Hello,

We sell small home appliances under our own brand and have them made under contract. We want a round robot vacuum cleaner that also mops and finds its way with a laser scanner. It is for flats with hard floors, rugs and pets. It sits in the middle of our price range: it has to look good on the shop shelf, but every part will be costed. We plan on 100,000 a year.

It has to clean under furniture with 110 mm of clearance, and drive and turn between chair legs 400 mm apart. It should sweep right up to skirting boards and cross door sills of 18 mm. Ready to run but dry, it should weigh less than 4 kg. It carries up to 0.4 kg of water and dirt, with room for at least 330 ml of water and 250 ml of dust. Emptying, filling and clearing hair must need no tools.

We want a 2,500 Pa suction fan, a cleaning speed of at least 0.25 m/s and 2.5 hours of normal cleaning on a charge. It must notice furniture at a push of 5 N or less from the front, stop at stairs, and stop when somebody picks it up. Expect hair, grit, wet floors and the odd spill.

It must use our existing 19 V dock. The dock needs two bare metal pads, 15 mm square, facing the floor. Their centres are 66 mm apart and 61 mm behind the robot's front edge, and they lie 8 to 10 mm above the floor. Our adapter has a 5.5 x 2.1 mm plug and must fit the robot directly as well.

Household safety to IEC 60335-2-2 applies, and IEC 62133-2 for the battery. Processes and suppliers are up to you.

Kind regards,
Product management

**Design reasoning**

**What the floor asks of the robot**

Full, the robot weighs 3.5 + 0.4 = 3.9 kg, or 38 N. The worst moment for the drive is a sill. If both wheels carry everything and climb an 18 mm edge on a 33 mm radius, the lever is √(33² − 15²) = 29.4 mm. Each wheel then needs 19.1 N × 29.4 mm = 0.56 N m. The worst case for the layout is a turn between chair legs.

**Round, with the axle in the middle**

A square front reaches corners better. At 330 mm wide, though, its corners lie 233 mm from the turning centre and need a 467 mm circle. To turn between legs 400 mm apart it would have to shrink to 283 mm. I choose a round body, 330 mm long and wide, with the axle through its centre, so the hard parts turn within 334 mm. Two side brushes of 75 mm radius reach 210 of those 233 mm into the corners. They reach 11 mm past the side, and only their bristles bend against a leg.

**Fitting the height under a sofa**

The scanner needs a slot all round, broken only by four thin posts, so it sits in a turret above the 76 mm body, 96 mm in all. The battery could lie under it, in the middle. But the bay's roof is at 52.6 mm and the scanner's motor hangs down to 43 mm, so the turret would rise to about 105 mm. That leaves only 5 mm under the furniture, which a rug can use up. I put the pack further forward, clear of that motor, the brush roller behind the axle and the container at the rear.

**One drawer for dust and water**

Two separate drawers would need a second latch and another wall. A 2 mm wall with 0.5 mm of play across a 176 × 50 mm section costs 22 ml. One container with a divider serves both, and slides out to the rear after a 3.5 mm press on its latch. It is clear polycarbonate, so the level shows.

The fan stands beside it and seals on a foam ring. If the wall ran parallel to the travel, it would scrape across the whole ring. I slant fan and wall by 8 degrees, so the squeeze, about 1.7 mm, builds up only in the last 13 mm or so. Air passes roller, throat, dust room, pleated filter and fan, and leaves through the right rear vents. A small pump in a dry corner meters the water to the mop.

**Wheels that follow the floor**

Each gear case is also the swing arm, on a pin 66 mm ahead of the axle and 13 mm below it. It drops the wheel by 27 mm. A 15 N spring pulls 44 mm above the pin, which gives 15 × 44 / 66 = 10 N at the tyre. I estimate that the lighter wheel carries about 12 N. At rest the arms therefore stay on their stops, and roller and mop stay on the floor. The drive's continuous thrust adds 4.5 × 20 / 66 = 1.4 N, though, and its peak adds more, so this isn't shown on the move: the wheel loads have to be worked out before release. A stronger spring would lift the body off the stops.

A 370-size motor drives four spur stages, 64 to 1. At 87 rpm a 66 mm tyre runs at 0.30 m/s. The current limit allows 0.6 N m, against the 0.56 needed. The last mesh then carries 0.6 N m / 11.4 mm = 53 N on 4.2 mm of tooth width at module 0.6. With a form factor of 0.3 that is about 70 MPa, too much for acetal, so the third idler and the output gear are glass-filled nylon, which bears about 100 MPa when moist; tooth fatigue is still to be worked out. The faster gears are acetal and plain nylon. The wheel shaft is steel, in two sintered bushes. The continuous 0.15 N m gives 4.5 N of thrust per wheel.

**A roller that floats**

The roller's axis is 20 mm up. Its bristles reach 20.8 mm and brush the floor; its blades stop at 19.9 mm. Roller, motor and tunnel hang on one tray that swings up 7 degrees, about 5 mm at the roller, to ride over rugs. A silicone bellows joins it to the container. A 385-size motor drives through a spur stage and a toothed belt, 8 to 1, to about 1,100 rpm. The rated 0.05 N m gives 2.5 N at the tips. The guard under the roller snaps off by hand for clearing hair.

**Touch, edges and sills**

The bumper moves back 4 mm. Two acetal arms push it out, spread by one 4.4 N spring acting 10 mm from their pivots, against 33 mm at the bumper. That is 1.3 N each, or 2.5 N together against a push straight back, and under 4 N at full travel. Their flags cut light beams at about half travel.

Four cliff sensors look down. The front pair lies 18 mm ahead of the caster's contact, about 60 ms at full speed. A switch above each wheel arm is pressed only in the last 3 degrees of drop, so a sill doesn't read as lifting. The nose has a 45 degree chin and two skids, and the bumper's lower edge rises to 21 mm in front.

**Moulds for 100,000 a year**

At about 40 s a shot, one cavity makes 100,000 parts in 1,100 hours, so nearly every plastic piece is injection moulded. That asks for even walls, 2 to 3 mm thick in the large parts, 0.6 degrees of draft on most of them, and 3 degrees where mould halves meet along an edge. Chassis and covers are PC-ABS, for toughness; roller core, guard and mop plate are cheaper ABS. The chassis needs one slide, for the switch window. Most foam parts are die-cut, springs coiled, and the wheel shaft turned and milled.

**Bought units, power and leads**

Scanner, fan, pump, motors, sensors, bearings, toughened glass top and battery are bought. The pack has eight 18650 cells: 14.4 V × 5.2 Ah = 75 Wh. Over 2.5 hours that allows 30 W on average; at the full 62 W it lasts 1.2 hours. The pack has a protection board, and its current passes a fuse and the rocker switch.

The main board lies across the front. Units with solder tabs come with their lead and a keyed plug, so nothing is soldered in the chassis. A comb and forks hold the leads, and those to wheels, tray and bumper have slack for their travel.

**Building and servicing it**

Charging pads, battery contacts and caster go into the chassis from below first. Then it lies belly down, and wheel modules, hoods, tray, brush motors, switch panel, fan, bumper and board go in from above. The container slides in, and the top closes with scanner and glass already on it, on eight screws from below. Battery, hatch, roller, guard, side brushes and mop follow from underneath. The owner removes container, filter, guard, roller, side brushes and mop without tools. The battery sits behind four screws.

**Check against the brief**

- Height: met, 96 of 110 mm.
- Chair legs: met, 334 of 400 mm over the hard parts in a turn. Straight ahead it is 352 mm over the bristles; in a turn their tips sweep about 420 mm and bend.
- Skirting boards: 11 mm of overreach at the sides, so the robot has to run along the wall; pick-up to be tested. Corners: missed by 233 − 210 = 23 mm; the bristles must grow, or the buyer be asked.
- Sills: the bumper's front edge passes over 18 mm, and the chin rides up it. The torque margin is only 7 percent and grip on the edge is unproven: without a run-up it takes a friction of 29.4 / 15 = 2.0, about twice that of rubber. The tyre's 1.8 mm lugs must hook the edge, or grow; to be tested.
- Mass: met, 3.5 of 4 kg dry.
- Payload and room: met, about 380 ml of water to the brim (330 asked) and 280 ml of dust ahead of the filter (250 asked). A full 0.4 kg of water alone doesn't fit.
- Tool-free care: met for emptying, filling, the main roller and the side brushes; missed for hair deep in the caster, which the owner can't take out. A screw in the brush hubs would need a driver, so two arms in each hub snap round a neck on its shaft and let go at about 16 N. Before release the caster must pull out by hand as well, its roller out of the fork too. Its stem and its axle each need a catch that yields to a hand but not to a sill, and both have to be worked out. How firmly hubs and caster hold has to be tested, since a sill tugs at both.
- Suction: met as the fan's rating, 2,500 Pa; at the mouth, to be tested.
- Speed: met, 0.30 against 0.25 m/s.
- Run time: to be tested. It holds only if normal cleaning averages 30 W, so the fan can't run at full power throughout. All else takes up to 62 − 35 = 27 W, which would leave the fan 3 W, so a power budget has to be worked out.
- Bumper: under 4 of the 5 N from the spring; friction to be tested.
- Stairs and lifting: sensors fitted; stopping to be tested.
- Rugs: the roller floats and the mop clips off by hand; to be tested.
- Hair, grit, wet floors and spills: labyrinth rings guard the wheels, but a spill can run through the 5 mm holes under the buttons onto the main board. They need a seal, which isn't in the model yet; the rest is to be tested.
- Dock and adapter: met for the plug and for the pads, 15 mm square, 66 mm apart, 61 mm back and 8.6 mm up (8 to 10 asked). The bends of the tabs take up 1.6 mm and would leave a 15 mm pad a flat face of only 15 × 13.4 mm, so the pads measure 15 + 1.6 = 16.6 mm over the bends. The skids beside them are 3 mm wide, which leaves 0.7 mm between. Charging on the dock is to be tested.
- Both safety standards: to be tested.
- Yearly volume: suits the moulds. Cost: open until every part is costed.

Three more points stay open. The wheel springs lose force as the wheels drop, so grip is weakest over a hole; what is left at full drop has to be worked out. Roller jams show only in the motor current, because there is no speed sensor, so the cut-off current has to be set by trial. With the container out, the fan's inlet lies open, so a contact link keeps fan and pump off. The impeller still runs on for a while, so a fixed grille spans the inlet. Its gaps are 4 mm, too fine for a small child's finger of about 5.6 mm. Its five bars, each 1 mm wide, take 19 percent of the inlet's area; what that costs in suction has to be measured. The change to the caster, due before release, isn't in the model yet.

design.py (build123d, millimetres) builds the pieces and their assembly, and ends with product, the parts list, where each made piece names the folder of its shop programs. Its other words: bodies: what moves as one, the first standing still; joins: how the copies of a body hold; joints: a tree, each at 0 in the pose drawn; after: joints that move first; stops: copies that meet at the end of a range; couples: gears, screws, belts and cables; followers: pushed along until they touch; rolls: how it runs on the floor; springs: their two ends; cables: drawn only; order: each copy with the way it comes from, and how far; show: about six seconds of the product at work; along: threaded on before the wire is fixed; bends: pressed aside as the other moves; limbs: a latch, tab or flap that bends as part of its piece; yearly: how many are made in a year; spec: the ratings, loads, sizes and flows of such a product; drives: what moves each axis; tools: tool points with their payload. Part 1 of 5:

FILE: design.py
"""Round robot vacuum and mop with a laser turret. +y is forward, z = 0 the floor."""
import functools
import math

from build123d import *


WALL, SHELL, PLATE, RIB = 2, 2.5, 3, 1.6  # inner walls, side wall, floor and deck, ribs
DRAFT, SHUT_OFF = 0.6, 3  # lean of the walls, and of the edges along which the mould's halves meet
CORNER_R, RAMP_CORNER_R = WALL / 2, 2  # inside, where walls meet and along the ramps
BOSS_D, PILOT_D, CLEAR_D = 6, 2.5, 3.2  # for tapping screws 2.9
SMALL_BOSS_D, SMALL_PILOT_D, SMALL_CLEAR_D = 5.2, 1.9, 2.5  # for tapping screws 2.2

# Shell
BODY_R, HEIGHT = 163, 76
BELLY_Z = 9  # ground clearance
FLOOR_Z = BELLY_Z + PLATE
SEAM_Z = 67
WALL_LEAN = 0.9  # the side wall's draft over its height
REAR_RAMP_R, REAR_RAMP_Z = 150, 18
NOSE_R, NOSE_Y = 156.5, -2.5  # the wall behind the bumper
NOSE_RAMP_R, NOSE_RAMP_Z = 149, 17
CHIN_Y, SKID_X, SKID_Z, SKID_W = 141, 22.5, 3.5, 3  # the chin and two skids lift the nose over a 20 mm sill
GLASS_R, GLASS_T = 149, 3
GLASS_TAPE_R, GLASS_TAPE_W, GLASS_TAPE_T, GLASS_TAPE_BED = 140, 10, 0.5, 0.4  # foam tape in a bed of the deck lets the cover grow under the glass
DECK_Z = HEIGHT - GLASS_T
CEILING_Z = DECK_Z - PLATE
RIM_R, RIM_DROP = 154.5, 8
LEDGE_R = 153.4
GAP_ANGLE, REAR_END_Y, BUMPER_END_Y = 30, -12, -2.5  # the slanted gaps, at the edge of the glass
COVER_POSTS = [(72, 122), (81, 70), (146, -34), (119, -90.5)]
WALL_RIBS, WALL_RIB_R, WALL_RIB_TOP, FLOOR_RIB_TOP = (37, 51, 84), 148, 54, 20  # angles about the nose
POST_D, POST_BORE, POST_Z = 12, 8, 58
SPIGOT_D, SPIGOT_DEPTH, SPIGOT_FIT, SPIGOT_FREE = 7, 1.5, 0.2, 1.4  # the cover's bosses in the posts
LOCATOR = COVER_POSTS[2]  # a round seat on the right and a slot on the left locate the cover; the other six are free
PANEL_ANGLE, PANEL_Z, PANEL_W, PANEL_H, PANEL_R = -25.5, 43, 31, 22, 157
PANEL_WALL, PANEL_PITCH, PANEL_FACE_W, PANEL_APRON = 1.5, 15, 44, 5
JACK_D = 8  # thread of a 5.5 x 2.1 DC jack

# Turret and buttons
TURRET_Y, TURRET_R, TURRET_TOP = 24, 44.5, 96
SLOT_LOW, SLOT_HIGH, COLLAR_BORE = 80, 88, 72
CAP_POST_R, CAP_POSTS = 40, 4
BUTTON_Y, BUTTON_PITCH, BUTTON_D, BUTTON_TOP = 95, 25, 16.5, 74.5
BUTTON_TRAVEL, BUTTON_PLAY = 0.25, 0.4  # the switch's stroke, and the room left above and below it
BEZEL_L, BEZEL_W, BEZEL_TOP, DISH_Z = 53, 28, 76.2, 74
POCKET_L, POCKET_W, POCKET_Z = 47, 22, 66

# Bumper
BUMPER_R, BUMPER_Y, BUMPER_LIP_R, BUMPER_TRAVEL = 165, 2, 153.8, 4
BUMPER_LOW, BUMPER_SHOULDER, BUMPER_TOP, BUMPER_LEAN = 15, 69.5, 75, 0.45
WINDOW_LOW, WINDOW_HIGH, WINDOW_END, WINDOW_CORNER, LAP = 27, 55, 12, 7, 2
SKIRT_FROM, SKIRT_TO, SKIRT_Z = 108, 146, 21  # the skirt rises at the front, to pass over a 20 mm sill
STRIP_Z = WINDOW_LOW - LAP - WALL
END_BEVEL = 20  # on the inner corner of its ends
BUMPER_POST_R, BUMPER_POST_ANGLES = 160, (10, 45, 90, 135, 170)
EYE_ANGLES, EYE_Z = (15, 55, 80, 100, 125, 165), 41  # infrared sensors
TONGUE_X, TONGUE_Y, TONGUE_W, TONGUE_Z, SLEEVE_D = 55, 124, 16, 21.5, 5.6
BUMPER_SWAY, BUMPER_CLEAR = 2.3, 3.5  # side travel in the V slots, and room between the strip and the nose
EAR_R, EAR_W, EAR_Z, EAR_NOTCH, FIN_T, FIN_PLAY = 148, 12, 21, (14.5, 41.5), 2.4, 0.3  # guides of the bumper's ends
SLEEVE_TOP = STRIP_Z + WALL + 0.4
FEELER_X, FEELER_Y, FEELER_Z, FEELER_T = 12.5, 131.5, 62.5, 4  # the bumper arms
FEELER_W, FEELER_TAIL, FEELER_SEAT, FEELER_TIP_D, FEELER_PIN_D = 3, 19.5, 10, 5, 5
FEELER_TOP = FEELER_Z + FEELER_T + 0.2
BUMPER_SPRING_D, BUMPER_SPRING_WIRE = 5, 0.5
BUMPER_SPRING_L = 2 * FEELER_X - FEELER_W

# Wheel modules
WHEEL_D, WHEEL_W, TRACK = 66, 18, 226
AXLE_Z = WHEEL_D / 2
CASE_X = TRACK / 2 + WHEEL_W / 2 + 1
WHEEL_MID = TRACK / 2 - CASE_X
RIM_D, LUGS, LUG_H, SPOKES = 57, 24, 1.8, 6
PINION_TEETH, SHIFT, BACKLASH = 12, 0.3, 0.05
WHEEL_TRAIN = [(0.5, 26), (0.5, 32), (0.5, 42), (0.6, 38)]  # module and teeth of the wheel that each pinion drives
GEAR_AT = [sum(m * (z + PINION_TEETH) / 2 for m, z in WHEEL_TRAIN[k:]) for k in range(4)]  # motor and three idlers, from the axle
WHEEL_RATIO = math.prod(z / PINION_TEETH for _, z in WHEEL_TRAIN)
COLLAR_D, END_PLAY, IDLER_LOW, IDLER_HIGH, ROLLER_IDLER_LOW = 4.2, 0.15, 2.5, 9.8, 2.6  # thrust collars keep the idlers' gated faces off the case
GEAR_PIN_D, PIN_PLAY, PIN_FLOOR = 2, 0.04, 0.6  # the pins are shut in blind holes at both ends
CASE_R, CASE_NOSE, CASE_CORNER, CASE_DEPTH, CASE_RIM = 14.4, 57, 6, 11, 1.8
CASE_SCREWS = [(35, 11), (35, -11), (-16, 0)]
PIVOT, PIVOT_D, PIVOT_L, PIVOT_X, PIVOT_GRIP, ARM_SWING = (66, -13), 3, 30, 102, 2.7, 23
HORN, HORN_D, HORN_ROOT = (54, 31), 7, 44
FLAG, FLAG_D = (65, 24.5), 5  # meets the lift switch in the last 3 degrees of the swing, 23 to 27 mm of drop
SHAFT_D, JOURNAL_D, SHAFT_PLAY, SHAFT_SQUARE, HUB_FLOOR = 5, 4, 0.03, 4, 1.5
SHAFT_START, FLAT_END, SHAFT_STEP, SHAFT_END = -15.3, -6, 10.5, 14.3
BUSH_Z = SHAFT_STEP + 0.2  # the outer bush stands proud of the lid, and keeps the output gear's gated rim off it
KNURL_FROM, KNURL_TO, SHAFT_TAP_DEPTH, SHAFT_DRILL_DEPTH = 3, 10, 6.5, 8.5
WHEEL_MOTOR_D, WHEEL_MOTOR_L, WHEEL_MOTOR_PITCH = 24.4, 30.8, 17  # 370-size can
HOOD = [(100, -38), (127, -38), (142, -22), (142, 52), (132, 72), (100, 72)]
HOOD_SCREWS = [(120, -42.5), (95.5, 68), (124.5, 76)]
CURB_Z = AXLE_Z + PIVOT[1]
ROOF_Z, ARCH_R, ARCH_X = 50.5, 36.5, 126
WELL = [(102, -35.5), (125.5, -35.5), (139.3, -20.8), (139.3, 42), (136.7, 52), (102, 52)]
SPRING_X, SPRING_Z, ANCHOR_Y = CASE_X + CASE_DEPTH + WALL / 2, AXLE_Z + HORN[1], -20
ANCHOR_D, ANCHOR_LOW, ANCHOR_TOP = 4, SPRING_Z - 4, SPRING_Z + 0.6  # sleeve of the rear hook
WHEEL_SPRING_D, WHEEL_SPRING_WIRE = 6, 0.8
SPRING_FRONT = HORN[0] - 0.6
WHEEL_SPRING_L = SPRING_FRONT - ANCHOR_Y + ANCHOR_D / 2 + WHEEL_SPRING_WIRE  # over both hooks
LIFT_SWITCH, LIFT_PRESSED = (119.6, 41.9), 9.5

# Caster
CASTER_Y, CASTER_TRAIL, CASTER_D, CASTER_W = 120, 6, 22, 16
CASTER_WELL_D, CASTER_WELL_Z, CASTER_BOSS_Z = 41, 33, 42
FORK_D, FORK_Z, FORK_HUB_Z, CASTER_AXLE_D, CASTER_AXLE_L = 37, 24.5, 32.2, 3, 22
FORK_SKIRT_Z = 17  # the skirt's edge clears the roller's crown
STEM_D, STEM_HEAD_D, STEM_HEAD_H, STEM_L, STEM_GROOVE_D, STEM_GROOVE_W = 4, 7, 1.5, 20, 3.2, 0.7  # groove for DIN 6799 3.2
STEM_GROOVE_Z = CASTER_BOSS_Z + 0.2 - FORK_Z

# Main roller and its floating tray
ROLLER_Y, ROLLER_R, ROLLER_HALF, BRISTLE_R = -13, 20, 75, 20.8
CORE_D, CORE_BORE, GROOVE_R, BLADE_T, VEE = 22, 16, 9.5, 2, 4.5
BLADE_R, FOOT_W, FOOT_R, CAP_LAP = 19.9, 4, 12, 3  # the caps' rims lap over the feet of blades and bristle rows
FLANGE_D, SQUARE, SQUARE_L, TUFTS = 27, 6, 7.5, 30
BLOCK_W, BLOCK_X, BLOCK_L, IDLE_BEARING = 13, -79, 9.5, (4, 9, 4)  # bearing 684
TUNNEL_R, TUNNEL_LEFT, TUNNEL_RIGHT, POCKET_LEFT, TRAY_LOW = 21.5, -83.3, 79, -94.8, 4.5
FLOAT_Y, FLOAT_Z, FLOAT_SWING, TRUNNION_D, TRAY_ARM_X = 31, 17, 7, 4, 60
TRAY_SCREW, TRAY_STOP_X = (67, 36.3), 50
SADDLE_TOP = FLOAT_Z + TRUNNION_D / 2 + 0.2
TRAY_OPENING = (98, -42, 16)  # half width, rear and front edge
CATCHES, CATCH_W, CATCH_OUT, CATCH_RAMP = [(55, -1), (-55, -1), (71, 1), (-71, 1)], 14, 1, 0.8
THROAT_W, THROAT_LOW, THROAT_HIGH, INLET_HIGH = 70, 25.5, 41.5, 45
FOLD, FOLD_LOW, FOLD_T, NOZZLE_L, LIP_SQUEEZE = 5.5, 3, 0.6, 3, 0.8  # bellows of the throat: 9.2 mm free above for 8.7 of float; its lower folds only open
FRAME_HALF, FRAME_LOW, FRAME_LAP = 53, 15.5, 3
FRAME_SILL, FRAME_RIM = FLOOR_Z + CORNER_R, 2.5  # its lower edge, and half its depth
GUARD_HALF, GUARD_W, MOUTH_W, GUARD_WIRE_X = 97, 54, 30, 26
RAMP_L, RAMP_Z, CRUMB_HALF, CRUMB_Z, BAR_Y, SCOOP_Z = 7, 6.2, 62, 6, 17.5, 10  # ramps in front, an arch for crumbs between them, a scoop behind
SQUEEGEE_W, SQUEEGEE_T, SQUEEGEE_TRAIL, SQUEEGEE_Z = 8, 0.8, 4.2, 0.1
ROLLER_MOTOR = (32, 20)  # from the roller's axis
ROLLER_MODULE, ROLLER_TEETH = 0.5, 42
BELT_PITCH, BELT_TEETH, BELT_SPAN, BELT_W, BELT_Z = 2, (14, 32), 31.5, 4, 8.1  # GT2 belt, 110 long
DRIVE_DEPTH, DRIVE_BEARING, DRIVE_BEARING_Z = 13, (12, 21, 5), 1.5  # bearing 6801
DRIVE_SCREWS = [(-8.5, 15.5), (25, -3), (31, 36.5)]
ROLLER_RATIO = ROLLER_TEETH / PINION_TEETH * BELT_TEETH[1] / BELT_TEETH[0]

# Side brushes
BRUSH, BRUSH_MOTOR_ANGLE, BRUSH_MOTOR_AT, BRUSH_EARS = (101, 89), 145, 21, (-17, 39)
BRUSH_R, BRUSH_ARMS = 75, 2  # the tips pass 11 mm beyond the bumper's side
BRUSH_Z, BRUSH_HUB_D, BRUSH_ARM_R, BUNDLE_D, BRUSH_SQUARE, BRUSH_SNAP_W = 5.5, 22, 23, 3, 5, 3

# Battery, board and sensors
PACK_L, PACK_W, PACK_Y, PACK_Z = 136, 37.6, 65.5, 12.9  # eight 18650 cells in their sleeve
PACK_KEY, PACK_KEY_W, PACK_KEY_Z = 6, 2, 32  # a rib at one end of the bay, off its middle, lets the pack in one way only
CUSHION_L, CUSHION_W, CUSHION_T, CUSHION_SEAT = 60, 30, 3, 1
BAY_L, BAY_W, BAY_ROOF = 138, 39.6, 50.6
HATCH_SCREWS = [(20, 39), (20, 92)]
PACK_CONTACTS, PACK_HOLE_L, PACK_HOLE_W = (-51, 57), 18, 9
BOARD_HALF, BOARD_REAR, BOARD_FRONT, BOARD_Z, BOARD_T = 74, 62, 118, 56, 1.6
BOARD_TOP = BOARD_Z + BOARD_T
BOARD_SCREWS, BOARD_RESTS = [(36.5, 80), (50, 95)], [(12.5, 82), (58, 82)]
BOARD_PILOT, HAUNCH_L, HAUNCH_H = 4.9, 7.5, 2  # depth of its screws' holes; haunches in the battery bay's corner are the floor of the rear two
GATE_X, GATE_Y = FEELER_X - 2.4, FEELER_Y - FEELER_TAIL  # the flags cut the beams at half the bumper's travel
BOARD_CORNER, PLUG_Z, LOW_PLUG_Z, CABLE_BEND = 7, 60, 59.2, 3.7  # the cables' bend radius, in diameters
VH_PITCH, PH_PITCH, PICO_PITCH = 3.96, 2, 1.25  # JST VH, JST PH, Molex PicoBlade
REAR_PLUGS = {"wheel": 65.5, "rocker": 53.5, "jack": 44.8, "roller": 36.5, "scanner": 25, "lamp": -23, "carpet": -31.5, "battery": PACK_CONTACTS[0]}  # x of each socket
SIDE_PLUGS = {"speaker": 75.5, "fan": 81, "bay": 83.5, "lift": 91.5, "cliff": 99.5, "brush": 107.5}  # y, on the side edges
FRONT_PLUGS = {"bumper": 50, "pad": 40, "cliff": 31}
COMB_Y, COMB_SLOTS = 53, {"wheel": 3, "rocker": 6.2, "jack": 4.4, "roller": 4.4}  # holds the leads behind the board
SIDE_FORK, HOOD_FORK, FORK_GAP = (87.3, 64.5), (110, -32.8), 5.2  # keep the long leads clear of motors and tray
SOCKET_L, SOCKET_W, SOCKET_Z, SOCKET_H = 16, 6, 18, 6
CLIFFS = [(33.5, 132.5, -15), (-33.5, 132.5, 15), (149, 3, 90), (-149, 3, 90)]
LAMP, CARPET = (0, 26, 0), (-36, 26, 0)
PAD, PAD_SIZE, PAD_T, PAD_TAB, PAD_LAP, PAD_HOLE = (33, 106), 16.6, 0.4, 4, 3, 8  # size over the bends, for a flat face 15 square; the hole passes the plug of the pad's lead
SPEAKER, SPEAKER_BOX_TOP = (-112, -66), 30
SCAN_BOSSES, SCAN_Z, SCAN_MOTOR_X, SCAN_BELT_Z = [(46, 14), (46, -14), (-42, 26), (-42, -26)], 58, -52, 65
SCAN_PULLEY_D, SCAN_HEAD_PULLEY_D, SCAN_CORD, SCAN_HEAD_D = 11, 55, 1.5, 68

# Fan
SLANT = 8  # the container closes on the gasket like a wedge; fan and filter are placed square to that wall
FAN_X, FAN_Y, FAN_Z, FAN_W, FAN_R, FAN_INLET = 93, -73, 40, 19, 25.5, 29
FAN_BAR, FAN_GAP = 1, 4  # grille across the inlet, too fine for a child's finger
FAN_OUTLET, FAN_OUTLET_LOW, FAN_OUTLET_HIGH = -27, 7, 26.5
FAN_SCREWS = [(121.5, -56), (121.5, -76)]
GROMMET_D, GROMMET_HOLE, GROMMET_BORE, GROMMET_WALL, GROMMET_FLANGE = 12, 8, 5, 1.5, 1.8
FAN_SLEEVE_TOP = CURB_Z + GROMMET_WALL + 2 * GROMMET_FLANGE - 0.5  # the screws clamp on the sleeves and leave the rubber squeezed by 14 %
GASKET_D, GASKET_T, FAN_FLANGE = 44, 5.5, 1.5
DUCT_H, DUCT_L, FOAM_T, DUCT_SEAL = 44, 11.5, 3, 4
PLENUM_X, PLENUM_Y, PLENUM_LOW, SHELF_T = 30.5, FAN_Y + FAN_OUTLET - DUCT_L - 0.72 * DUCT_SEAL, 23.7, 2.6  # the shut room behind the vents

# Water and dust container
BIN_HALF, BIN_FRONT, BIN_R, BIN_BACK, BIN_TOP, BIN_TRAVEL = 88, -46.5, 152, -148, 64.5, 130
BAY_FRONT, BAY_WALL, BAY_BACK, LEDGE_X = -42, 2.6, -118, 83
BAY_GUIDE, BAY_LEAD, BAY_LEAD_L, BIN_STOP_X = 87.6, 1.3, 10, 60.5  # the bay's walls guide the container all along, and flare at the mouth
DUST_LEFT, DUST_BACK, DIVIDER, ROOM_CORNER = -44, -102, 2.4, 1.9
PUMP, PUMP_BAY, PUMP_PORT, TUBE_D, TUBE_BEND, TUBE_TOP = (-78.5, -57.5), (-59.8, -66.5), 10, 4, 9.5, 61
PUMP_Z, PUMP_H, TUBE_SEAT, TUBE_NOTCH = FLOOR_Z + WALL + 2, 28, 3.5, 6
CONTACT_X, CONTACT_W, CONTACT_LOW, CONTACT_PITCH, CONTACT_RISE = -73, 14, 54, 4, 5  # poles from the left: 5 V, pump, container home
FILTER_X, FILTER_T, FILTER_W, FILTER_H, FILTER_WALL, FILTER_SEAL = 66.4, 16.3, 49.4, 42.6, 1.6, 4
FILTER_TAB, PLEATS = 10, 20  # 200 cm2 of paper
FLAP_T, FLAP_LAP, FLAP_ROOT, FLAP_SWING = 0.8, 2.5, 5, 60
LID_HINGE_X, LID_HINGE_Z, LID_PIN_D, LID_SWING = -38.9, 62.3, 4, 94
LID_KNUCKLE = BIN_TOP + WALL - LID_HINGE_Z
LID_GRIP, LID_CATCH_X, LID_CATCH_W, LID_CATCH_Z, LID_BEAD, LID_CATCH_SWING = (86.5, -64), 68, 8, 57.5, 0.6, 6
LID_GAP, LID_SEAL_T, LID_SEAL_W = 1.4, 2, 3
LID_LIP_Z = FLOOR_Z + WALL + FILTER_H + 0.2
FILL, FILL_D, FILL_WELL_D = (-50, -122), 14, 22
PEEL_L, PEEL_W, PEEL_DISH_R, PEEL_DISH_Z = 22, 10, 8, 57.5  # tab of the plug, over a dish for the fingertip
LATCH_W, LATCH_LOW, LATCH_HIGH, LATCH_TRAVEL, LATCH_SHELF = 33.4, 39, 62, 3.5, 24
LATCH_FACE, LATCH_PLAY, LATCH_RAILS, HOOK_RAMP = 159.15, 0.15, (28, 64), 22
GRIP_W, GRIP_LOW, GRIP_HIGH, HOOK_W, HOOK_BACK, HOOK_TOP = 27, 44, 60, 16, -158, 69.5
LATCH_SPRING_D, LATCH_SPRING_WIRE, LATCH_SPRING_Y = 10, 0.7, -154.5
MOP_R, MOP_FRONT, MOP_Z, MOP_PAD_T = 158, -45, 4.5, 5  # the floor presses the pad down to MOP_Z
MOP_TOP, MOP_NOSE_Z, MOP_LIP_Y, MOP_LIP_Z = BELLY_Z - 0.6, 6.6, -55.5, 1.5  # a sloping lip covers the pad's front edge
MOP_PEG, MOP_PEG_D, MOP_CLIP_X, MOP_CLIP_W, MOP_CLIP_Z = (45, -122), 3.8, 70.5, 8, 19
DRIP, TAPES, TAPE_L, TAPE_W, TAPE_T = (50, -82), [(68, -67), (-68, -67), (0, -125)], 125, 20, 0.5

# Rear wall of the container, with the exhaust vents
FASCIA_HALF, FASCIA_GAP, BAY_BEVEL = 115, 0.1, 13
SKIRT_EDGE_Z = 12  # below this, the skirt's edge stands square to its ramp
VENT_ANGLE, VENT_Z, VENT_H, VENT_WEB, VENT_ROW = -62.3, 44, 2.4, 2, 5.2
VENT_SLOTS = {4: (12, 20), 5: (10, 17), 6: (8, 15)}  # slots in a row: length of the outer two, and of the others
VENT_ROWS = (4, 5, 6, 5, 6, 5, 4)


# Roller motor, 385 size, bought
DC385_D = 27.7  # can diameter
DC385_FLATS = []  # thickness over the can's flats; none if it is round
DC385_BODY = 37.8  # length of the can and its end cap
DC385_CAP = 5.5  # length of the end cap
DC385_TABS = 5  # length of the terminals behind it
DC385_SHAFT = 2.3  # shaft diameter, round
DC385_SHAFT_L = 12  # shaft's end from the front
DC385_BOSS = 10  # boss round the shaft, diameter
DC385_BOSS_H = 2  # boss height
DC385_SCREWS = [-8, 8]  # threads in the front from the middle, along x; none if it is clamped
DC385_THREAD = 2.5  # their thread
DC385_VENTS = []  # cooling windows in the can, height; none if closed

# Lift switch, 13 x 6, bought
LIFT_HX = -5.4  # lever's hinge along x
LIFT_HY = 5.3  # lever's hinge above the mounting holes
LIFT_REACH = 10.8  # lever's length from its hinge
LIFT_LIFT = 12.5  # lever's slope at rest
LIFT_WIDE = 3.2  # lever width
LIFT_ROLLER = 0  # roller diameter, 0 for a plain lever
LIFT_RISE = 0  # roller's axis above the lever
LIFT_L = 12.8  # case length
LIFT_H = 6.5  # case height
LIFT_T = 5.8  # case thickness
LIFT_BELOW = 1.5  # mounting holes above the case's foot
LIFT_PITCH = 6.5  # between the mounting holes
LIFT_HOLE = 2  # mounting hole
LIFT_PX = -1.5  # plunger from the middle, along x
LIFT_PD = 1.6  # plunger diameter
LIFT_TX = [-5.08, 0, 5.08]  # terminals along x
LIFT_TERM_W = 1.2  # terminal width
LIFT_TERM_L = 3.5  # terminal length
LIFT_TERM_T = 0.5  # terminal thickness
LIFT_EYE = 0  # hole in the terminal, 0 for none

# Rocker switch, 21 x 15, bought
ROCKER_L = 21  # rim length, in front of the panel
ROCKER_W = 15  # rim width
ROCKER_RIM = 2  # rim thickness
ROCKER_CUT_L = 19.2  # cut-out length
ROCKER_CUT_W = 13  # cut-out width
ROCKER_PANEL_MIN = 0.8  # thinnest panel
ROCKER_PANEL_MAX = 2.5  # thickest panel
ROCKER_DEPTH = 12.5  # body depth behind the panel's front, without the tabs
ROCKER_TILT = 10  # tilt of the rocker to either side
ROCKER_TAB_W = 4.8  # width of the tabs
ROCKER_TAB_L = 7.5  # length of the tabs
ROCKER_TABS = [[0, 0], [7, 0]]  # tabs' places, x and y

# Push switch, 6 x 6, bought
TACT_W = 6  # body, both ways
TACT_H = 5  # height of the button's top over the board
TACT_HB = 3.5  # height of the body over the board
TACT_BUTTON = 3.5  # button diameter
TACT_RIM = 5  # height of the button's round part; below H if a square head for a cap stands on it
TACT_SQ = 0.0  # side of the square head, 0 if none
TACT_PX = 8  # terminals apart along x, middle of hole or pad
TACT_PY = 4.5  # terminals apart along y
TACT_LEG = 0.7  # terminal width
TACT_PIN = 0  # terminal length below the board's top, 0 for surface mount
TACT_SPAN = 9  # width over the terminals

# Loudspeaker, bought
SPEAKER_D = 28  # outside diameter
SPEAKER_H = 5  # depth over all
SPEAKER_RIM = 2  # width of the gasket on the rim
SPEAKER_RIM_H = 0.6  # gasket thickness
SPEAKER_TRAY = 2.6  # basket depth, rim to floor
SPEAKER_FLOOR = 22  # diameter of the basket's floor
SPEAKER_CUP = 13.5  # magnet cup diameter
SPEAKER_VENT = 2.2  # vents in the floor

# ---------------------------------------------------------------- sketches and features

def pair(*places):
    """The places on the right, each followed by its twin on the left."""
    return [(side * x, y) for x, y in places for side in (1, -1)]


def polar(radius, angle, about=(0, 0)):
    return about[0] + radius * math.cos(math.radians(angle)), about[1] + radius * math.sin(math.radians(angle))


def swung(point, about, angle):
    dx, dy = point[0] - about[0], point[1] - about[1]
    return polar(math.hypot(dx, dy), math.degrees(math.atan2(dy, dx)) + angle, about)


def discs(diameter, *places):
    with BuildSketch() as sketch:
        with Locations(*(places or [(0, 0)])):
            Circle(diameter / 2)
    return sketch.sketch


def pads(length, width, *places, radius=0):
    """Rectangles about their middles; a place is x, y and, if it is turned, the angle."""
    with BuildSketch() as sketch:
        with Locations(*[Location((p[0], p[1], 0), p[2] if len(p) > 2 else 0) for p in places or [(0, 0)]]):
            RectangleRounded(length, width, radius) if radius else Rectangle(length, width)
    return sketch.sketch


def span(x0, x1, y0, y1, radius=0):
    return pads(abs(x1 - x0), abs(y1 - y0), ((x0 + x1) / 2, (y0 + y1) / 2), radius=radius)


def outline(points, inset=0, radius=0):
    with BuildSketch() as sketch:
        Polygon(*points, align=None)
        if inset:
            offset(amount=-inset, kind=Kind.INTERSECTION)
        if radius:
            fillet(sketch.vertices(), radius)
    return sketch.sketch


def wrapped(*circles):
    """The outline of a band drawn round circles (x, y, radius), given anticlockwise."""
    ways = [math.degrees(math.atan2(b[1] - a[1], b[0] - a[0]) - math.acos((a[2] - b[2]) / math.dist(a[:2], b[:2]))) for a, b in zip(circles, circles[1:] + circles[:1])]
    with BuildSketch() as sketch:
        with BuildLine():
            for k, (here, there) in enumerate(zip(circles, circles[1:] + circles[:1])):
                turn = (ways[k] - ways[k - 1]) % 360
                ThreePointArc(*[polar(here[2], ways[k - 1] + turn * share, here) for share in (0, 0.5, 1)])
                Line(polar(here[2], ways[k], here), polar(there[2], ways[k], there))
        make_face()
    return sketch.sketch


def both(sketch):
    return [*sketch.faces(), *sketch.mirror(Plane.YZ).faces()]


def prism(sketch, start, end, angle=DRAFT):
    """Solids on a sketch, from height start to end. They narrow toward the end by the draft angle."""
    solids = []
    for face in sketch if isinstance(sketch, list) else sketch.faces():
        solid = Solid.extrude(Pos(0, 0, start) * face, (0, 0, end - start))
        sides = [f for f in solid.faces() if abs(f.normal_at().Z) < 0.5]
        solids.append(solid.draft(sides, Plane((0, 0, start), z_dir=(0, 0, end - start)), angle) if angle else solid)
    return Part(Compound(solids).wrapped)


def rounded(sketch, start, end, angle=DRAFT, radius=CORNER_R):
    """A prism with a radius round its far end."""
    solid = prism(sketch, start, end, angle).solid()
    return solid.fillet(radius, edges_at(solid, end))


def edges_at(shape, z):
    return shape.edges().filter_by(lambda edge: abs(edge.center().Z - z) < 0.001)


def upright(edges):
    """The long edges that run up a wall."""
    return edges.filter_by(lambda edge: edge.bounding_box().size.Z > 20)


def rooted(walls, floor, radius=CORNER_R):
    """Walls that stand on a floor or hang from it, with a radius along their foot."""
    slab = prism(discs(4 * BODY_R), floor, floor - math.copysign(HEIGHT, walls.center().Z - floor), 0)
    with BuildPart() as footed:
        add([slab, walls])
        fillet(edges_at(footed.part, floor).sort_by(SortBy.LENGTH)[:-1], radius)
        add(slab, mode=Mode.SUBTRACT)
    return footed.part


def wedge(start, end, *ways):
    """A wedge on the edge from start to end, between two level ways that are given as angle and length."""
    return Solid.extrude(Pos(start) * outline([(0, 0), *[polar(length, angle) for angle, length in ways]]).face(), Vector(end) - Vector(start))


def along_x(sketch, start, end, angle=0):
    return Plane.YZ * prism(sketch, start, end, angle)


def lathe(profile, radius=0):
    """A solid of revolution about z, from (radius, height) points. The radius rounds the second and the third."""
    section = Face(Wire.make_polygon([(r, 0, z) for r, z in profile]))
    if radius:
        section = section.fillet_2d(radius, [section.vertices().sort_by_distance((r, 0, z))[0] for r, z in profile[1:3]])
    return Solid.revolve(section, 360, Axis.Z)


def drafted(sketch, start, end, angle=DRAFT, mode=Mode.ADD):
    add(prism(sketch, start, end, angle), mode=mode)


def standing(sketch, floor, end, radius=CORNER_R):
    add(rooted(prism(sketch, floor, end), floor, radius))


def straight(sketch, start, end, mode=Mode.ADD):
    add(prism(sketch, start, end, 0), mode=mode)


def pocket(sketch, start, end, angle=DRAFT):
    drafted(sketch, start, end, angle, Mode.SUBTRACT)


def pierce(sketch, start, end):
    straight(sketch, start, end, Mode.SUBTRACT)


def basin(sketch, start, end, angle=DRAFT, radius=CORNER_R):
    """A pocket with a radius round its floor."""
    add(rounded(sketch, start, end, angle, radius), mode=Mode.SUBTRACT)


def mouths(diameter, z, way, *places, size=0.3):
    """Lead-in chamfers on holes that open at height z, upward (way 1) or downward (-1)."""
    pocket(discs(diameter + 2 * size, *places), z, z - way * (size + 0.05), 45)


def cable_fork(place, foot, bed, top):
    """An upright blade with a slot for leads."""
    drafted(pads(FORK_GAP + 2 * WALL, 2.4, place), foot, top)
    pocket(pads(FORK_GAP, 4, place), top, bed)


def gear_outline(module, teeth, shift):
    """Involute teeth, 20 degree pressure angle. Pinions have a tooth on +x, wheels a gap."""
    pressure, pitch = math.radians(20), module * teeth / 2
    base, root, tip = pitch * math.cos(pressure), pitch - module * (1.25 - shift), pitch + module * min(1 + shift, 1.15)
    thick = module * (math.pi / 2 + 2 * shift * math.tan(pressure)) - BACKLASH
    involute = lambda a: math.tan(a) - a
    half = lambda r: math.degrees(thick / (2 * pitch) + involute(pressure) - involute(math.acos(min(base / r, 1))))
    flank = [root, pitch if shift > 0 else (root + tip) / 2, tip]
    edges = []
    for k in range(teeth):
        at = (k + (0 if shift > 0 else 0.5)) * 360 / teeth
        up, down = [polar(r, at - half(r)) for r in flank], [polar(r, at + half(r)) for r in flank[::-1]]
        edges += [Edge.make_three_point_arc(*up), Edge.make_line(up[2], down[0]), Edge.make_three_point_arc(*down), Edge.make_line(down[2], polar(root, at + 360 / teeth - half(root)))]
    return Face(Wire(edges))


def pulley_r(teeth):
    return teeth * BELT_PITCH / (2 * math.pi) - 0.25  # GT2: the tips lie 0.25 under the pitch line


def pulley_outline(teeth):
    with BuildSketch() as sketch:
        Circle(pulley_r(teeth))
        with PolarLocations(pulley_r(teeth) - 0.15, teeth):
            Circle(0.6, mode=Mode.SUBTRACT)
    return sketch.sketch


def mirrored(part, about):
    with BuildPart() as twin:
        add(part)
        mirror(about=about, mode=Mode.REPLACE)
    return twin.part


def behind(end_y, inset=0):
    """All that lies behind the slanted gaps between bumper and body."""
    corner = (180, end_y - (180 - GLASS_R) * math.tan(math.radians(GAP_ANGLE)))
    return outline([(-180, -180), (180, -180), corner, (GLASS_R, end_y), (-GLASS_R, end_y), (-corner[0], corner[1])], inset)


def slanted():
    """Turns what stands square to the container's slanted wall."""
    return Pos(BIN_HALF, DUST_BACK, 0) * Rot(0, 0, SLANT) * Pos(-BIN_HALF, -DUST_BACK, 0)


def on_slant(*places):
    return [swung(place, (BIN_HALF, DUST_BACK), SLANT) for place in places]


# ---------------------------------------------------------------- chassis

def rear_wall(inset=0.0, top=SEAM_Z, radius=0):
    """The rear side wall and its ramp, as a solid of revolution."""
    lean = WALL_LEAN * (top - REAR_RAMP_Z) / (SEAM_Z - REAR_RAMP_Z)
    foot = BODY_R - WALL_LEAN - inset
    floor = BELLY_Z + inset * PLATE / SHELL
    return lathe([(0, floor), (REAR_RAMP_R - 0.3 * inset, floor), (foot, REAR_RAMP_Z + inset / 2), (foot + lean, top), (0, top)], radius)


@functools.cache
def tub(inset, radius=0):
    """The room that the side wall shuts in, with a radius along the edges of its ramps."""
    foot, floor = NOSE_R - WALL_LEAN - inset, BELLY_Z + inset * PLATE / SHELL
    with BuildPart() as body:
        with Locations((0, NOSE_Y)):
            add(lathe([(0, floor), (NOSE_RAMP_R - 0.4 * inset, floor), (foot, NOSE_RAMP_Z + 0.4 * inset), (NOSE_R - inset, SEAM_Z), (0, SEAM_Z)], radius))
        pierce(span(-180, 180, -180, -30), 0, HEIGHT)
        chin = CHIN_Y - BELLY_Z - inset * math.sqrt(2)  # where its 45 degree face meets the floor
        add(along_x(outline([(chin, 0), (180, 0), (180, 180 - chin)]), -BODY_R, BODY_R), mode=Mode.SUBTRACT)
        add(rear_wall(inset, SEAM_Z, radius) & prism(behind(REAR_END_Y, inset), SEAM_Z, BELLY_Z - 1))
    return body.part


def bay_opening():
    """The way out for the container and its rear wall."""
    with BuildSketch() as plan:
        add(span(-FASCIA_HALF - FASCIA_GAP, FASCIA_HALF + FASCIA_GAP, -180, -80))
        Circle(BIN_R - 0.2, mode=Mode.SUBTRACT)
        add(span(-LEDGE_X, LEDGE_X, -170, BAY_FRONT - BAY_WALL - 1.9))
        add(span(-BIN_HALF - 0.3, BIN_HALF + 0.3, -170, BAY_BACK - 1))
    return prism(plan.sketch, BELLY_Z, SEAM_Z, -DRAFT)


def bay_bevels():
    """Take the outer corner off the wall's two ends at the opening, so that the mould parts along their diagonals."""
    def on_end(z):
        x = FASCIA_HALF + FASCIA_GAP + (z - BELLY_Z) * math.tan(math.radians(DRAFT))
        r = BODY_R - 0.3 - (SEAM_Z - z) * math.tan(math.radians(SHUT_OFF))
        return x, -math.sqrt(r ** 2 - x ** 2), z

    bevel = wedge(on_end(BELLY_Z), on_end(SEAM_Z), (225, 120), (270 + BAY_BEVEL, 120))
    return [bevel, bevel.mirror(Plane.YZ)]


def tongue_sills():
    return pads(TONGUE_W + 2 * BUMPER_SWAY + 1, 24, *pair((TONGUE_X, 147)))


def nose_notches():
    """For the bumper's tongues and ears, which slide on the sills."""
    return [prism(tongue_sills(), TONGUE_Z - 0.2, SEAM_Z, -SHUT_OFF), prism(both(span(HOOD[2][0] + 1.5, BODY_R, *EAR_NOTCH)), EAR_Z - 0.1, SEAM_Z, -SHUT_OFF)]


def clip_notches():
    """For the front hooks of the mop plate."""
    return prism(pads(MOP_CLIP_W + 2, 4, *pair((MOP_CLIP_X, BIN_FRONT - 0.2))), BELLY_Z, FLOOR_Z + CORNER_R, 0)


def panel_place():
    return Rot(0, 0, PANEL_ANGLE) * Pos(0, 0, PANEL_Z) * Location(Plane.YZ)


def panel_face(grow=0.0):
    return span(-PANEL_FACE_W / 2 - grow, PANEL_FACE_W / 2 + grow, -PANEL_H / 2 - PANEL_APRON - grow, PANEL_H / 2 + PANEL_WALL + grow, max(1 + grow, 0.5))


def panel_window(reach=BODY_R + 2):
    return panel_place() * prism(panel_face(0.15), PANEL_R, reach, 0)


def spigot_seats(grow=0.0):
    x, y = LOCATOR
    with BuildSketch() as seats:
        add(discs(SPIGOT_D + SPIGOT_FREE + grow, *pair(*[post for post in COVER_POSTS if post != LOCATOR])))
        add(discs(SPIGOT_D + SPIGOT_FIT + grow, LOCATOR))
        with Locations((-x, y)):
            SlotOverall(SPIGOT_D + SPIGOT_FREE + grow, SPIGOT_D + SPIGOT_FIT + grow)
    return seats.sketch


def hatch_outline(grow):
    with BuildSketch() as plan:
        add(pads(BAY_L + 5 + 2 * grow, BAY_W + 5 + 2 * grow, (0, PACK_Y), radius=4 + grow))
        for x, y in pair(HATCH_SCREWS[0]):
            with Locations((x, PACK_Y)):
                SlotCenterToCenter(2 * (PACK_Y - y), 8 + 2 * grow, rotation=90)
    return plan.sketch


def brush_ears():
    return pair(*[polar(r, BRUSH_MOTOR_ANGLE, BRUSH) for r in BRUSH_EARS])


def pad_slots():
    return pair(*[(PAD[0] + side * (PAD_SIZE - PAD_T) / 2, PAD[1]) for side in (1, -1)])


def pivot_blocks():
    """Where curb and hood hold the ends of the wheel arm's pin."""
    with BuildSketch() as plan:
        add(span(HOOD[0][0], PIVOT_X + PIVOT_GRIP, PIVOT[0] - 2.7, HOOD[-1][1]))
        add(span(PIVOT_X + PIVOT_L - PIVOT_GRIP, HOOD[2][0], PIVOT[0] - 2.7, HOOD[-1][1]))
        add(outline(HOOD, WALL / 2), mode=Mode.INTERSECT)
    return plan.sketch


def pivot_bed(side):
    return along_x(discs(PIVOT_D + PIN_PLAY, (PIVOT[0], CURB_Z)), side * (PIVOT_X - 0.2), side * (PIVOT_X + PIVOT_L + 0.2))

def make_chassis():
    sockets, caster, pivots = [*CLIFFS, LAMP, CARPET], (0, CASTER_Y), pair((FEELER_X, FEELER_Y))
    low_bosses, bay_x, fan_screws = [*pair(*HOOD_SCREWS), *brush_ears()], BIN_HALF + 0.3, on_slant(*FAN_SCREWS)
    bin_stops = pads(8, 3, *pair((BIN_STOP_X, BIN_FRONT + 1.2)))
    with BuildPart() as chassis:
        add(tub(0))
        with BuildSketch(Plane.XY.offset(SEAM_Z)):  # brow, which shuts the gap under the bumper's lip
            add(discs(2 * BUMPER_LIP_R + 1, (0, BUMPER_Y)))
            add(span(-180, 180, 0, 180), mode=Mode.INTERSECT)
            add(discs(6.4, (0, BUMPER_POST_R + BUMPER_Y - BUMPER_TRAVEL)), mode=Mode.SUBTRACT)
        extrude(amount=-1.5)
        drafted(tongue_sills() & discs(2 * BUMPER_LIP_R + 1, (0, BUMPER_Y)), TONGUE_Z - 0.2, TONGUE_Z - 1.7)  # and the sills that shut it at the notches
        skid = outline([(CHIN_Y + 1, BELLY_Z + 1), (CASTER_Y - 17, BELLY_Z + 1), (CASTER_Y - 8, SKID_Z), (CASTER_Y + 6, SKID_Z)])
        add(along_x(skid, -2 * SKID_X, 2 * SKID_X) & prism(pads(SKID_W, 60, *pair((SKID_X, CASTER_Y))), FLOOR_Z, 0))
        add(tub(SHELL, RAMP_CORNER_R), mode=Mode.SUBTRACT)
        ribs = [(*polar(WALL_RIB_R + 5, a, (0, NOSE_Y)), a) for angle in WALL_RIBS for a in (angle, 180 - angle)]
        add(prism(pads(10, RIB, *ribs), WALL_RIB_TOP, BELLY_Z, -DRAFT) & tub(SHELL / 2))
        fillet(upright(chassis.edges(Select.NEW)), RIB / 2)
        # what stands on the ramps: caster well, wheel curbs, sensor sockets, cover posts
        with BuildPart():
            add(rooted(rounded(discs(CASTER_WELL_D + 2 * WALL, caster), BELLY_Z, CASTER_WELL_Z + WALL, 1, CORNER_R + WALL), FLOOR_Z))
            add(rooted(prism(both(outline(HOOD)), CURB_Z, BELLY_Z, -DRAFT), FLOOR_Z))
            pocket(both(outline(HOOD, WALL)), CURB_Z, BELLY_Z)
            pocket(pads(8, 28.5, *pair((HOOD[0][0] + 1, GEAR_AT[0] - 3.5))), CURB_Z, BELLY_Z)
            drafted(both(pivot_blocks()), CURB_Z, BELLY_Z, -DRAFT)
            drafted(pads(SOCKET_L + 2 * WALL, SOCKET_W + 2 * WALL, *sockets, radius=1), BELLY_Z, SOCKET_Z + SOCKET_H)
            drafted(pads(SOCKET_L + 2 * WALL, SOCKET_W, *[(x * 1.03, y, a) for x, y, a in CLIFFS[2:]]), BELLY_Z, SOCKET_Z + SOCKET_H)
            add(rooted(prism(discs(POST_D, *pair(*COVER_POSTS)), BELLY_Z, POST_Z + SPIGOT_DEPTH), FLOOR_Z))
            drafted(both(span(bay_x + 1, 130, BAY_BACK + 13, BAY_BACK + 13 + RIB)), FLOOR_RIB_TOP, BELLY_Z, -DRAFT)
            add(tub(SHELL / 2), mode=Mode.INTERSECT)
        # ribs of the floor
        with BuildSketch() as ribs:
            add(pads(2 * TRAY_ARM_X - 8, RIB, (0, TRAY_OPENING[2] + 2)))
            add(both(span(HATCH_SCREWS[0][0] - RIB / 2, HATCH_SCREWS[0][0] + RIB / 2, TRAY_OPENING[2] + 2, HATCH_SCREWS[0][1] - 2)))
            add(both(span(TONGUE_X - 2 - RIB / 2, TONGUE_X - 2 + RIB / 2, BOARD_SCREWS[1][1] + 3, TONGUE_Y - 2)))
            add(both(span(CASTER_WELL_D / 2 + 0.5, TONGUE_X - 2, CASTER_Y - 3 - RIB, CASTER_Y - 3)))
        add(rooted(prism(ribs.sketch, FLOOR_RIB_TOP, FLOOR_Z, -DRAFT), FLOOR_Z, RIB / 2))
        # battery bay and the frame of its hatch
        straight(hatch_outline(WALL + 0.3), FLOOR_Z, FLOOR_Z + WALL)
        add(rooted(rounded(pads(BAY_L + 2 * WALL, BAY_W + 2 * WALL, (0, PACK_Y), radius=4.5), BELLY_Z, BAY_ROOF + WALL, radius=CORNER_R + WALL), FLOOR_Z + WALL))
        straight(pads(PACK_HOLE_L + 8, PACK_HOLE_W + 7, PACK_CONTACTS, radius=2), BAY_ROOF + WALL, BAY_ROOF + PLATE)
        drafted(discs(BOSS_D, *pair(*HATCH_SCREWS)), FLOOR_Z, FLOOR_Z + 10)
        # on the caster's well: its boss, and the pivots of the bumper arms
        standing(discs(8.5, caster), CASTER_WELL_Z + WALL, CASTER_BOSS_Z)
        drafted(discs(8.4, *pivots), CASTER_WELL_Z, FEELER_Z)
        drafted(discs(FEELER_PIN_D, *pivots), FEELER_Z, FEELER_TOP)
        # posts of the board, the tongues, the tray and the modules
        drafted(discs(SMALL_BOSS_D, *pair(BOARD_SCREWS[0], *BOARD_RESTS)), BAY_ROOF + 1, BOARD_Z)
        drafted(discs(9, *pair(BOARD_SCREWS[1])), BELLY_Z, BOARD_Z)
        drafted(pads(2.2, 8, *pair((BUTTON_PITCH / 2, CASTER_Y - 11.5))), CASTER_WELL_Z, BOARD_Z)
        standing(discs(8, *pair((TONGUE_X, TONGUE_Y))) + pads(TONGUE_W, WALL, *pair((TONGUE_X, TONGUE_Y))), FLOOR_Z, TONGUE_Z)
        drafted(discs(SLEEVE_D, *pair((TONGUE_X, TONGUE_Y))), TONGUE_Z, SLEEVE_TOP)
        standing(discs(BOSS_D, *low_bosses), FLOOR_Z, CURB_Z)
        standing(discs(9, *fan_screws), FLOOR_Z, CURB_Z)
        drafted(discs(GROMMET_BORE, *fan_screws), CURB_Z, FAN_SLEEVE_TOP)
        drafted(both(span(TRAY_ARM_X + 2, TRAY_SCREW[0] + 3.5, FLOAT_Y - 4.3, FLOAT_Y + 4.3)), FLOOR_Z, SADDLE_TOP)
        drafted(discs(BOSS_D, *pair(TRAY_SCREW)), FLOOR_Z, SADDLE_TOP)
        standing(discs(SPEAKER_D + 2 * WALL + 1, SPEAKER), FLOOR_Z, SPEAKER_BOX_TOP)
        # comb and forks of the leads
        with BuildPart():
            slots = [(REAR_PLUGS[name], width) for name, width in COMB_SLOTS.items()] + [(-REAR_PLUGS["wheel"], COMB_SLOTS["wheel"])]
            drafted(sum((pads(width + 2 * WALL, WALL, (x, COMB_Y)) for x, width in slots), Sketch()), BAY_ROOF + 1, PLUG_Z + 5)
            for x, width in slots:
                pocket(pads(width, 4, (x, COMB_Y)), PLUG_Z + 5, PLUG_Z - WALL)
        with BuildPart():
            for place in pair(SIDE_FORK):
                cable_fork(place, FLOOR_Z, PLUG_Z, SEAM_Z)
        # walls of the container's bay, notched for throat, contacts and fan
        with BuildPart():
            with BuildSketch(mode=Mode.PRIVATE) as bay:
                add(span(-bay_x - BAY_WALL, bay_x + BAY_WALL, BAY_BACK, BAY_FRONT))
                guide = [(BAY_GUIDE + BAY_LEAD, BAY_BACK), (BAY_GUIDE, BAY_BACK + BAY_LEAD_L), (BAY_GUIDE, BAY_FRONT - BAY_WALL)]
                add(outline(guide + [(-x, y) for x, y in guide[::-1]]), mode=Mode.SUBTRACT)
                fillet(bay.vertices().group_by(Axis.Y)[-2], CORNER_R + 0.5)
            standing(bay.sketch, FLOOR_Z, SEAM_Z - 0.5)
            pierce(span(-TRAY_OPENING[0], TRAY_OPENING[0], BAY_FRONT, 0), FLOOR_Z, FLOOR_Z + CORNER_R)
            pocket(pads(2 * FRAME_HALF + 1.4, 10, (0, BAY_FRONT)), SEAM_Z, FRAME_LOW)
            pocket(pads(CONTACT_W + 0.4, 10, (CONTACT_X, BAY_FRONT)), SEAM_Z, CONTACT_LOW)
            pocket(span(bay_x - 5, bay_x + 5, FAN_Y + FAN_OUTLET, BAY_FRONT - BAY_WALL - 0.5), SEAM_Z, FLOOR_Z + WALL)
            pocket(span(bay_x - 5, bay_x + 5, BAY_BACK - 1, PLENUM_Y + 3), SEAM_Z, FLOOR_RIB_TOP)
            straight(bin_stops, BELLY_Z, FLOOR_Z + 3)
        # rooms that open downward
        basin(pads(BAY_L, BAY_W, (0, PACK_Y), radius=2.5), BELLY_Z, BAY_ROOF)
        drafted(pads(4, PACK_KEY_W, (PACK_L / 2, PACK_Y + PACK_KEY)), BAY_ROOF, PACK_KEY_Z)
        bay_wall = PACK_Y + BAY_W / 2
        haunch = outline([(bay_wall - HAUNCH_L, BAY_ROOF), (bay_wall, BAY_ROOF - HAUNCH_H), (bay_wall, BAY_ROOF)])
        add(along_x(haunch, -BAY_L / 2, BAY_L / 2) & prism(pads(SMALL_BOSS_D, BAY_W, *pair(BOARD_SCREWS[0])), BAY_ROOF, BAY_ROOF - HAUNCH_H))
        pierce(hatch_outline(0.3), BELLY_Z, FLOOR_Z)
        basin(discs(CASTER_WELL_D, caster), BELLY_Z, CASTER_WELL_Z, 1)
        pocket(discs(POST_BORE, *pair(*COVER_POSTS)), BELLY_Z, POST_Z - WALL)
        pocket(discs(5.4, *pair(BOARD_SCREWS[1])), BELLY_Z, BOARD_Z - 7.5)
        pocket(discs(4.6, *pivots), CASTER_WELL_Z, FEELER_Z - 4)
        pocket(pads(SOCKET_L, SOCKET_W, *sockets, radius=0.5), BELLY_Z, SOCKET_Z - 1.5)
        # openings
        add(bay_opening() - prism(bin_stops, BELLY_Z, FLOOR_Z + 3, 0), mode=Mode.SUBTRACT)
        add([*bay_bevels(), *nose_notches(), clip_notches(), panel_window()], mode=Mode.SUBTRACT)
        pierce(discs(PAD_HOLE, *pair(PAD)), BELLY_Z, FLOOR_Z)
        pierce([*both(outline(WELL)), *span(-TRAY_OPENING[0], TRAY_OPENING[0], TRAY_OPENING[1] + 0.2, TRAY_OPENING[2], 2).faces(), *discs(10, *pair(BRUSH)).faces()], BELLY_Z, FLOOR_Z)
        pierce([*pads(1.2, PAD_TAB + 0.2, *pad_slots()).faces(), *discs(3, SPEAKER, *[polar(5 * ring, 60 * k / ring, SPEAKER) for ring in (1, 2) for k in range(6 * ring)]).faces()], BELLY_Z, FLOOR_Z)
        pierce(pads(PACK_HOLE_L, PACK_HOLE_W, PACK_CONTACTS), BAY_ROOF, BAY_ROOF + PLATE)
        pierce(pads(PACK_HOLE_L + 4.4, PACK_HOLE_W + 3.4, PACK_CONTACTS, radius=1), BAY_ROOF, BAY_ROOF + 1)
        pierce(pads(SOCKET_L - 3, SOCKET_W - 2, *sockets, radius=0.5), SOCKET_Z - 1.5, SOCKET_Z)
        pierce(pads(SOCKET_L, SOCKET_W, *sockets), SOCKET_Z, SOCKET_Z + SOCKET_H)
        pocket(discs(SPEAKER_D + 0.2, SPEAKER), FLOOR_Z, SPEAKER_BOX_TOP, -DRAFT)
        pierce(discs(SPEAKER_D - 2 * SPEAKER_RIM, SPEAKER), FLOOR_Z - 1, FLOOR_Z)
        # seats of the wheel arms, the tray and the caster
        add([pivot_bed(1), pivot_bed(-1)], mode=Mode.SUBTRACT)
        pierce(pads(16, TRUNNION_D + 0.3, *pair((TRAY_SCREW[0], FLOAT_Y))), FLOAT_Z - TRUNNION_D / 2 - 0.1, SADDLE_TOP)
        pierce(discs(STEM_D + 0.2, caster), CASTER_WELL_Z, CASTER_BOSS_Z)
        # screw holes
        pierce(discs(CLEAR_D + 0.8, *pair(*COVER_POSTS)), POST_Z - WALL, POST_Z)
        pierce(spigot_seats(), POST_Z, POST_Z + SPIGOT_DEPTH)
        pocket(spigot_seats(0.7), POST_Z + SPIGOT_DEPTH, POST_Z + SPIGOT_DEPTH - 0.4, 45)
        pocket(discs(PILOT_D, *low_bosses, *pair(TRAY_SCREW)), CURB_Z, BELLY_Z + WALL)
        pocket(discs(PILOT_D, *pair(*HATCH_SCREWS)), FLOOR_Z, FLOOR_Z + 8.5)
        pocket(discs(PILOT_D, *pair((TONGUE_X, TONGUE_Y))), SLEEVE_TOP, FLOOR_Z + 3)
        pocket(discs(SMALL_PILOT_D, *fan_screws), FAN_SLEEVE_TOP, FLOOR_Z + 2)
        pocket(discs(SMALL_PILOT_D, *pair(*BOARD_SCREWS)), BOARD_Z, BOARD_Z - BOARD_PILOT)
        pocket(discs(SMALL_PILOT_D, *pivots), FEELER_TOP, FEELER_Z - 2.5)
    return chassis.part


def make_battery_hatch():
    with BuildPart() as hatch:
        straight(hatch_outline(0), BELLY_Z, FLOOR_Z)
        pierce(pads(CUSHION_L + 1, CUSHION_W + 1, (0, PACK_Y), radius=3), FLOOR_Z - CUSHION_SEAT, FLOOR_Z)  # seat of the pad
        pierce(discs(CLEAR_D, *pair(*HATCH_SCREWS)), BELLY_Z, FLOOR_Z)
        mouths(CLEAR_D, BELLY_Z, -1, *pair(*HATCH_SCREWS), size=1.2)  # for ISO 7050 ST2.9
    return hatch.part


def make_battery_pad():
    with BuildPart() as pad:
        with BuildSketch():
            RectangleRounded(CUSHION_L, CUSHION_W, 3)
        extrude(amount=CUSHION_T)
    return pad.part


def pad_tab_top():
    """Height of a charging pad's tabs while they are still straight."""
    return PLATE + 0.75 * math.pi * PAD_T + PAD_LAP


def charging_pad(high, mouth):
    """A pad and its two tabs, cut from a band that is bent round a height."""
    with BuildPart() as pad:
        with BuildSketch():
            RectangleRounded(PAD_SIZE - 4 * PAD_T, PAD_SIZE - 4 * PAD_T, 1)
        extrude(amount=PAD_T)
        with BuildSketch(Plane.XZ):
            with Locations((0, high / 2)):
                RectangleRounded(PAD_SIZE, high, 2 * PAD_T)
                RectangleRounded(PAD_SIZE - 2 * PAD_T, high - 2 * PAD_T, PAD_T, mode=Mode.SUBTRACT)
            add(mouth, mode=Mode.SUBTRACT)
        extrude(amount=PAD_TAB / 2, both=True)
    return pad.part


def make_charging_pad():
    """Its tabs are bent over the chassis floor after fitting."""
    return charging_pad(PLATE + 2 * PAD_T, pads(PAD_SIZE - 4 * PAD_T - 2 * PAD_LAP, PLATE, (0, PLATE)))


def make_switch_panel():
    well, back, local = pads(PANEL_W + 2 * PANEL_WALL, PANEL_H + 2 * PANEL_WALL, radius=2.5), PANEL_R - 0.2, panel_place().inverse()
    with BuildPart() as panel:
        drafted(panel_face(WALL), back, BODY_R)  # flange, behind the side wall
        add(local * rear_wall(SHELL), mode=Mode.INTERSECT)
        drafted(panel_face(), back, BODY_R)
        pocket(panel_face(-PANEL_WALL) - span(-PANEL_W / 2 - PANEL_WALL, PANEL_W / 2 + PANEL_WALL, -PANEL_H / 2 - PANEL_WALL, PANEL_H), back, PANEL_R + 2.3)
        drafted(well, back, PANEL_R - PANEL_WALL)
        add(local * rear_wall(), mode=Mode.INTERSECT)
        pocket(pads(PANEL_W, PANEL_H, radius=1), BODY_R, PANEL_R)
        pierce([*pads(ROCKER_CUT_W, ROCKER_CUT_L, (PANEL_PITCH / 2, 0)).faces(), *discs(JACK_D + 0.2, (-PANEL_PITCH / 2, 0)).faces()], PANEL_R - PANEL_WALL, PANEL_R)
    return panel.part


# ---------------------------------------------------------------- top

def cap_posts():
    return [polar(CAP_POST_R, 45 + k * 360 / CAP_POSTS, (0, TURRET_Y)) for k in range(CAP_POSTS)]


def scan_bosses():
    return [(x, y + TURRET_Y) for x, y in SCAN_BOSSES]


def buttons():
    return pair((BUTTON_PITCH / 2, BUTTON_Y))


def stadium(length, width):
    with BuildSketch() as sketch:
        with Locations((0, BUTTON_Y)):
            SlotOverall(length, width)
    return sketch.sketch


def glass_tape_ring(grow=0.0):
    return discs(2 * (GLASS_TAPE_R + grow) + GLASS_TAPE_W) - discs(2 * (GLASS_TAPE_R - grow) - GLASS_TAPE_W)
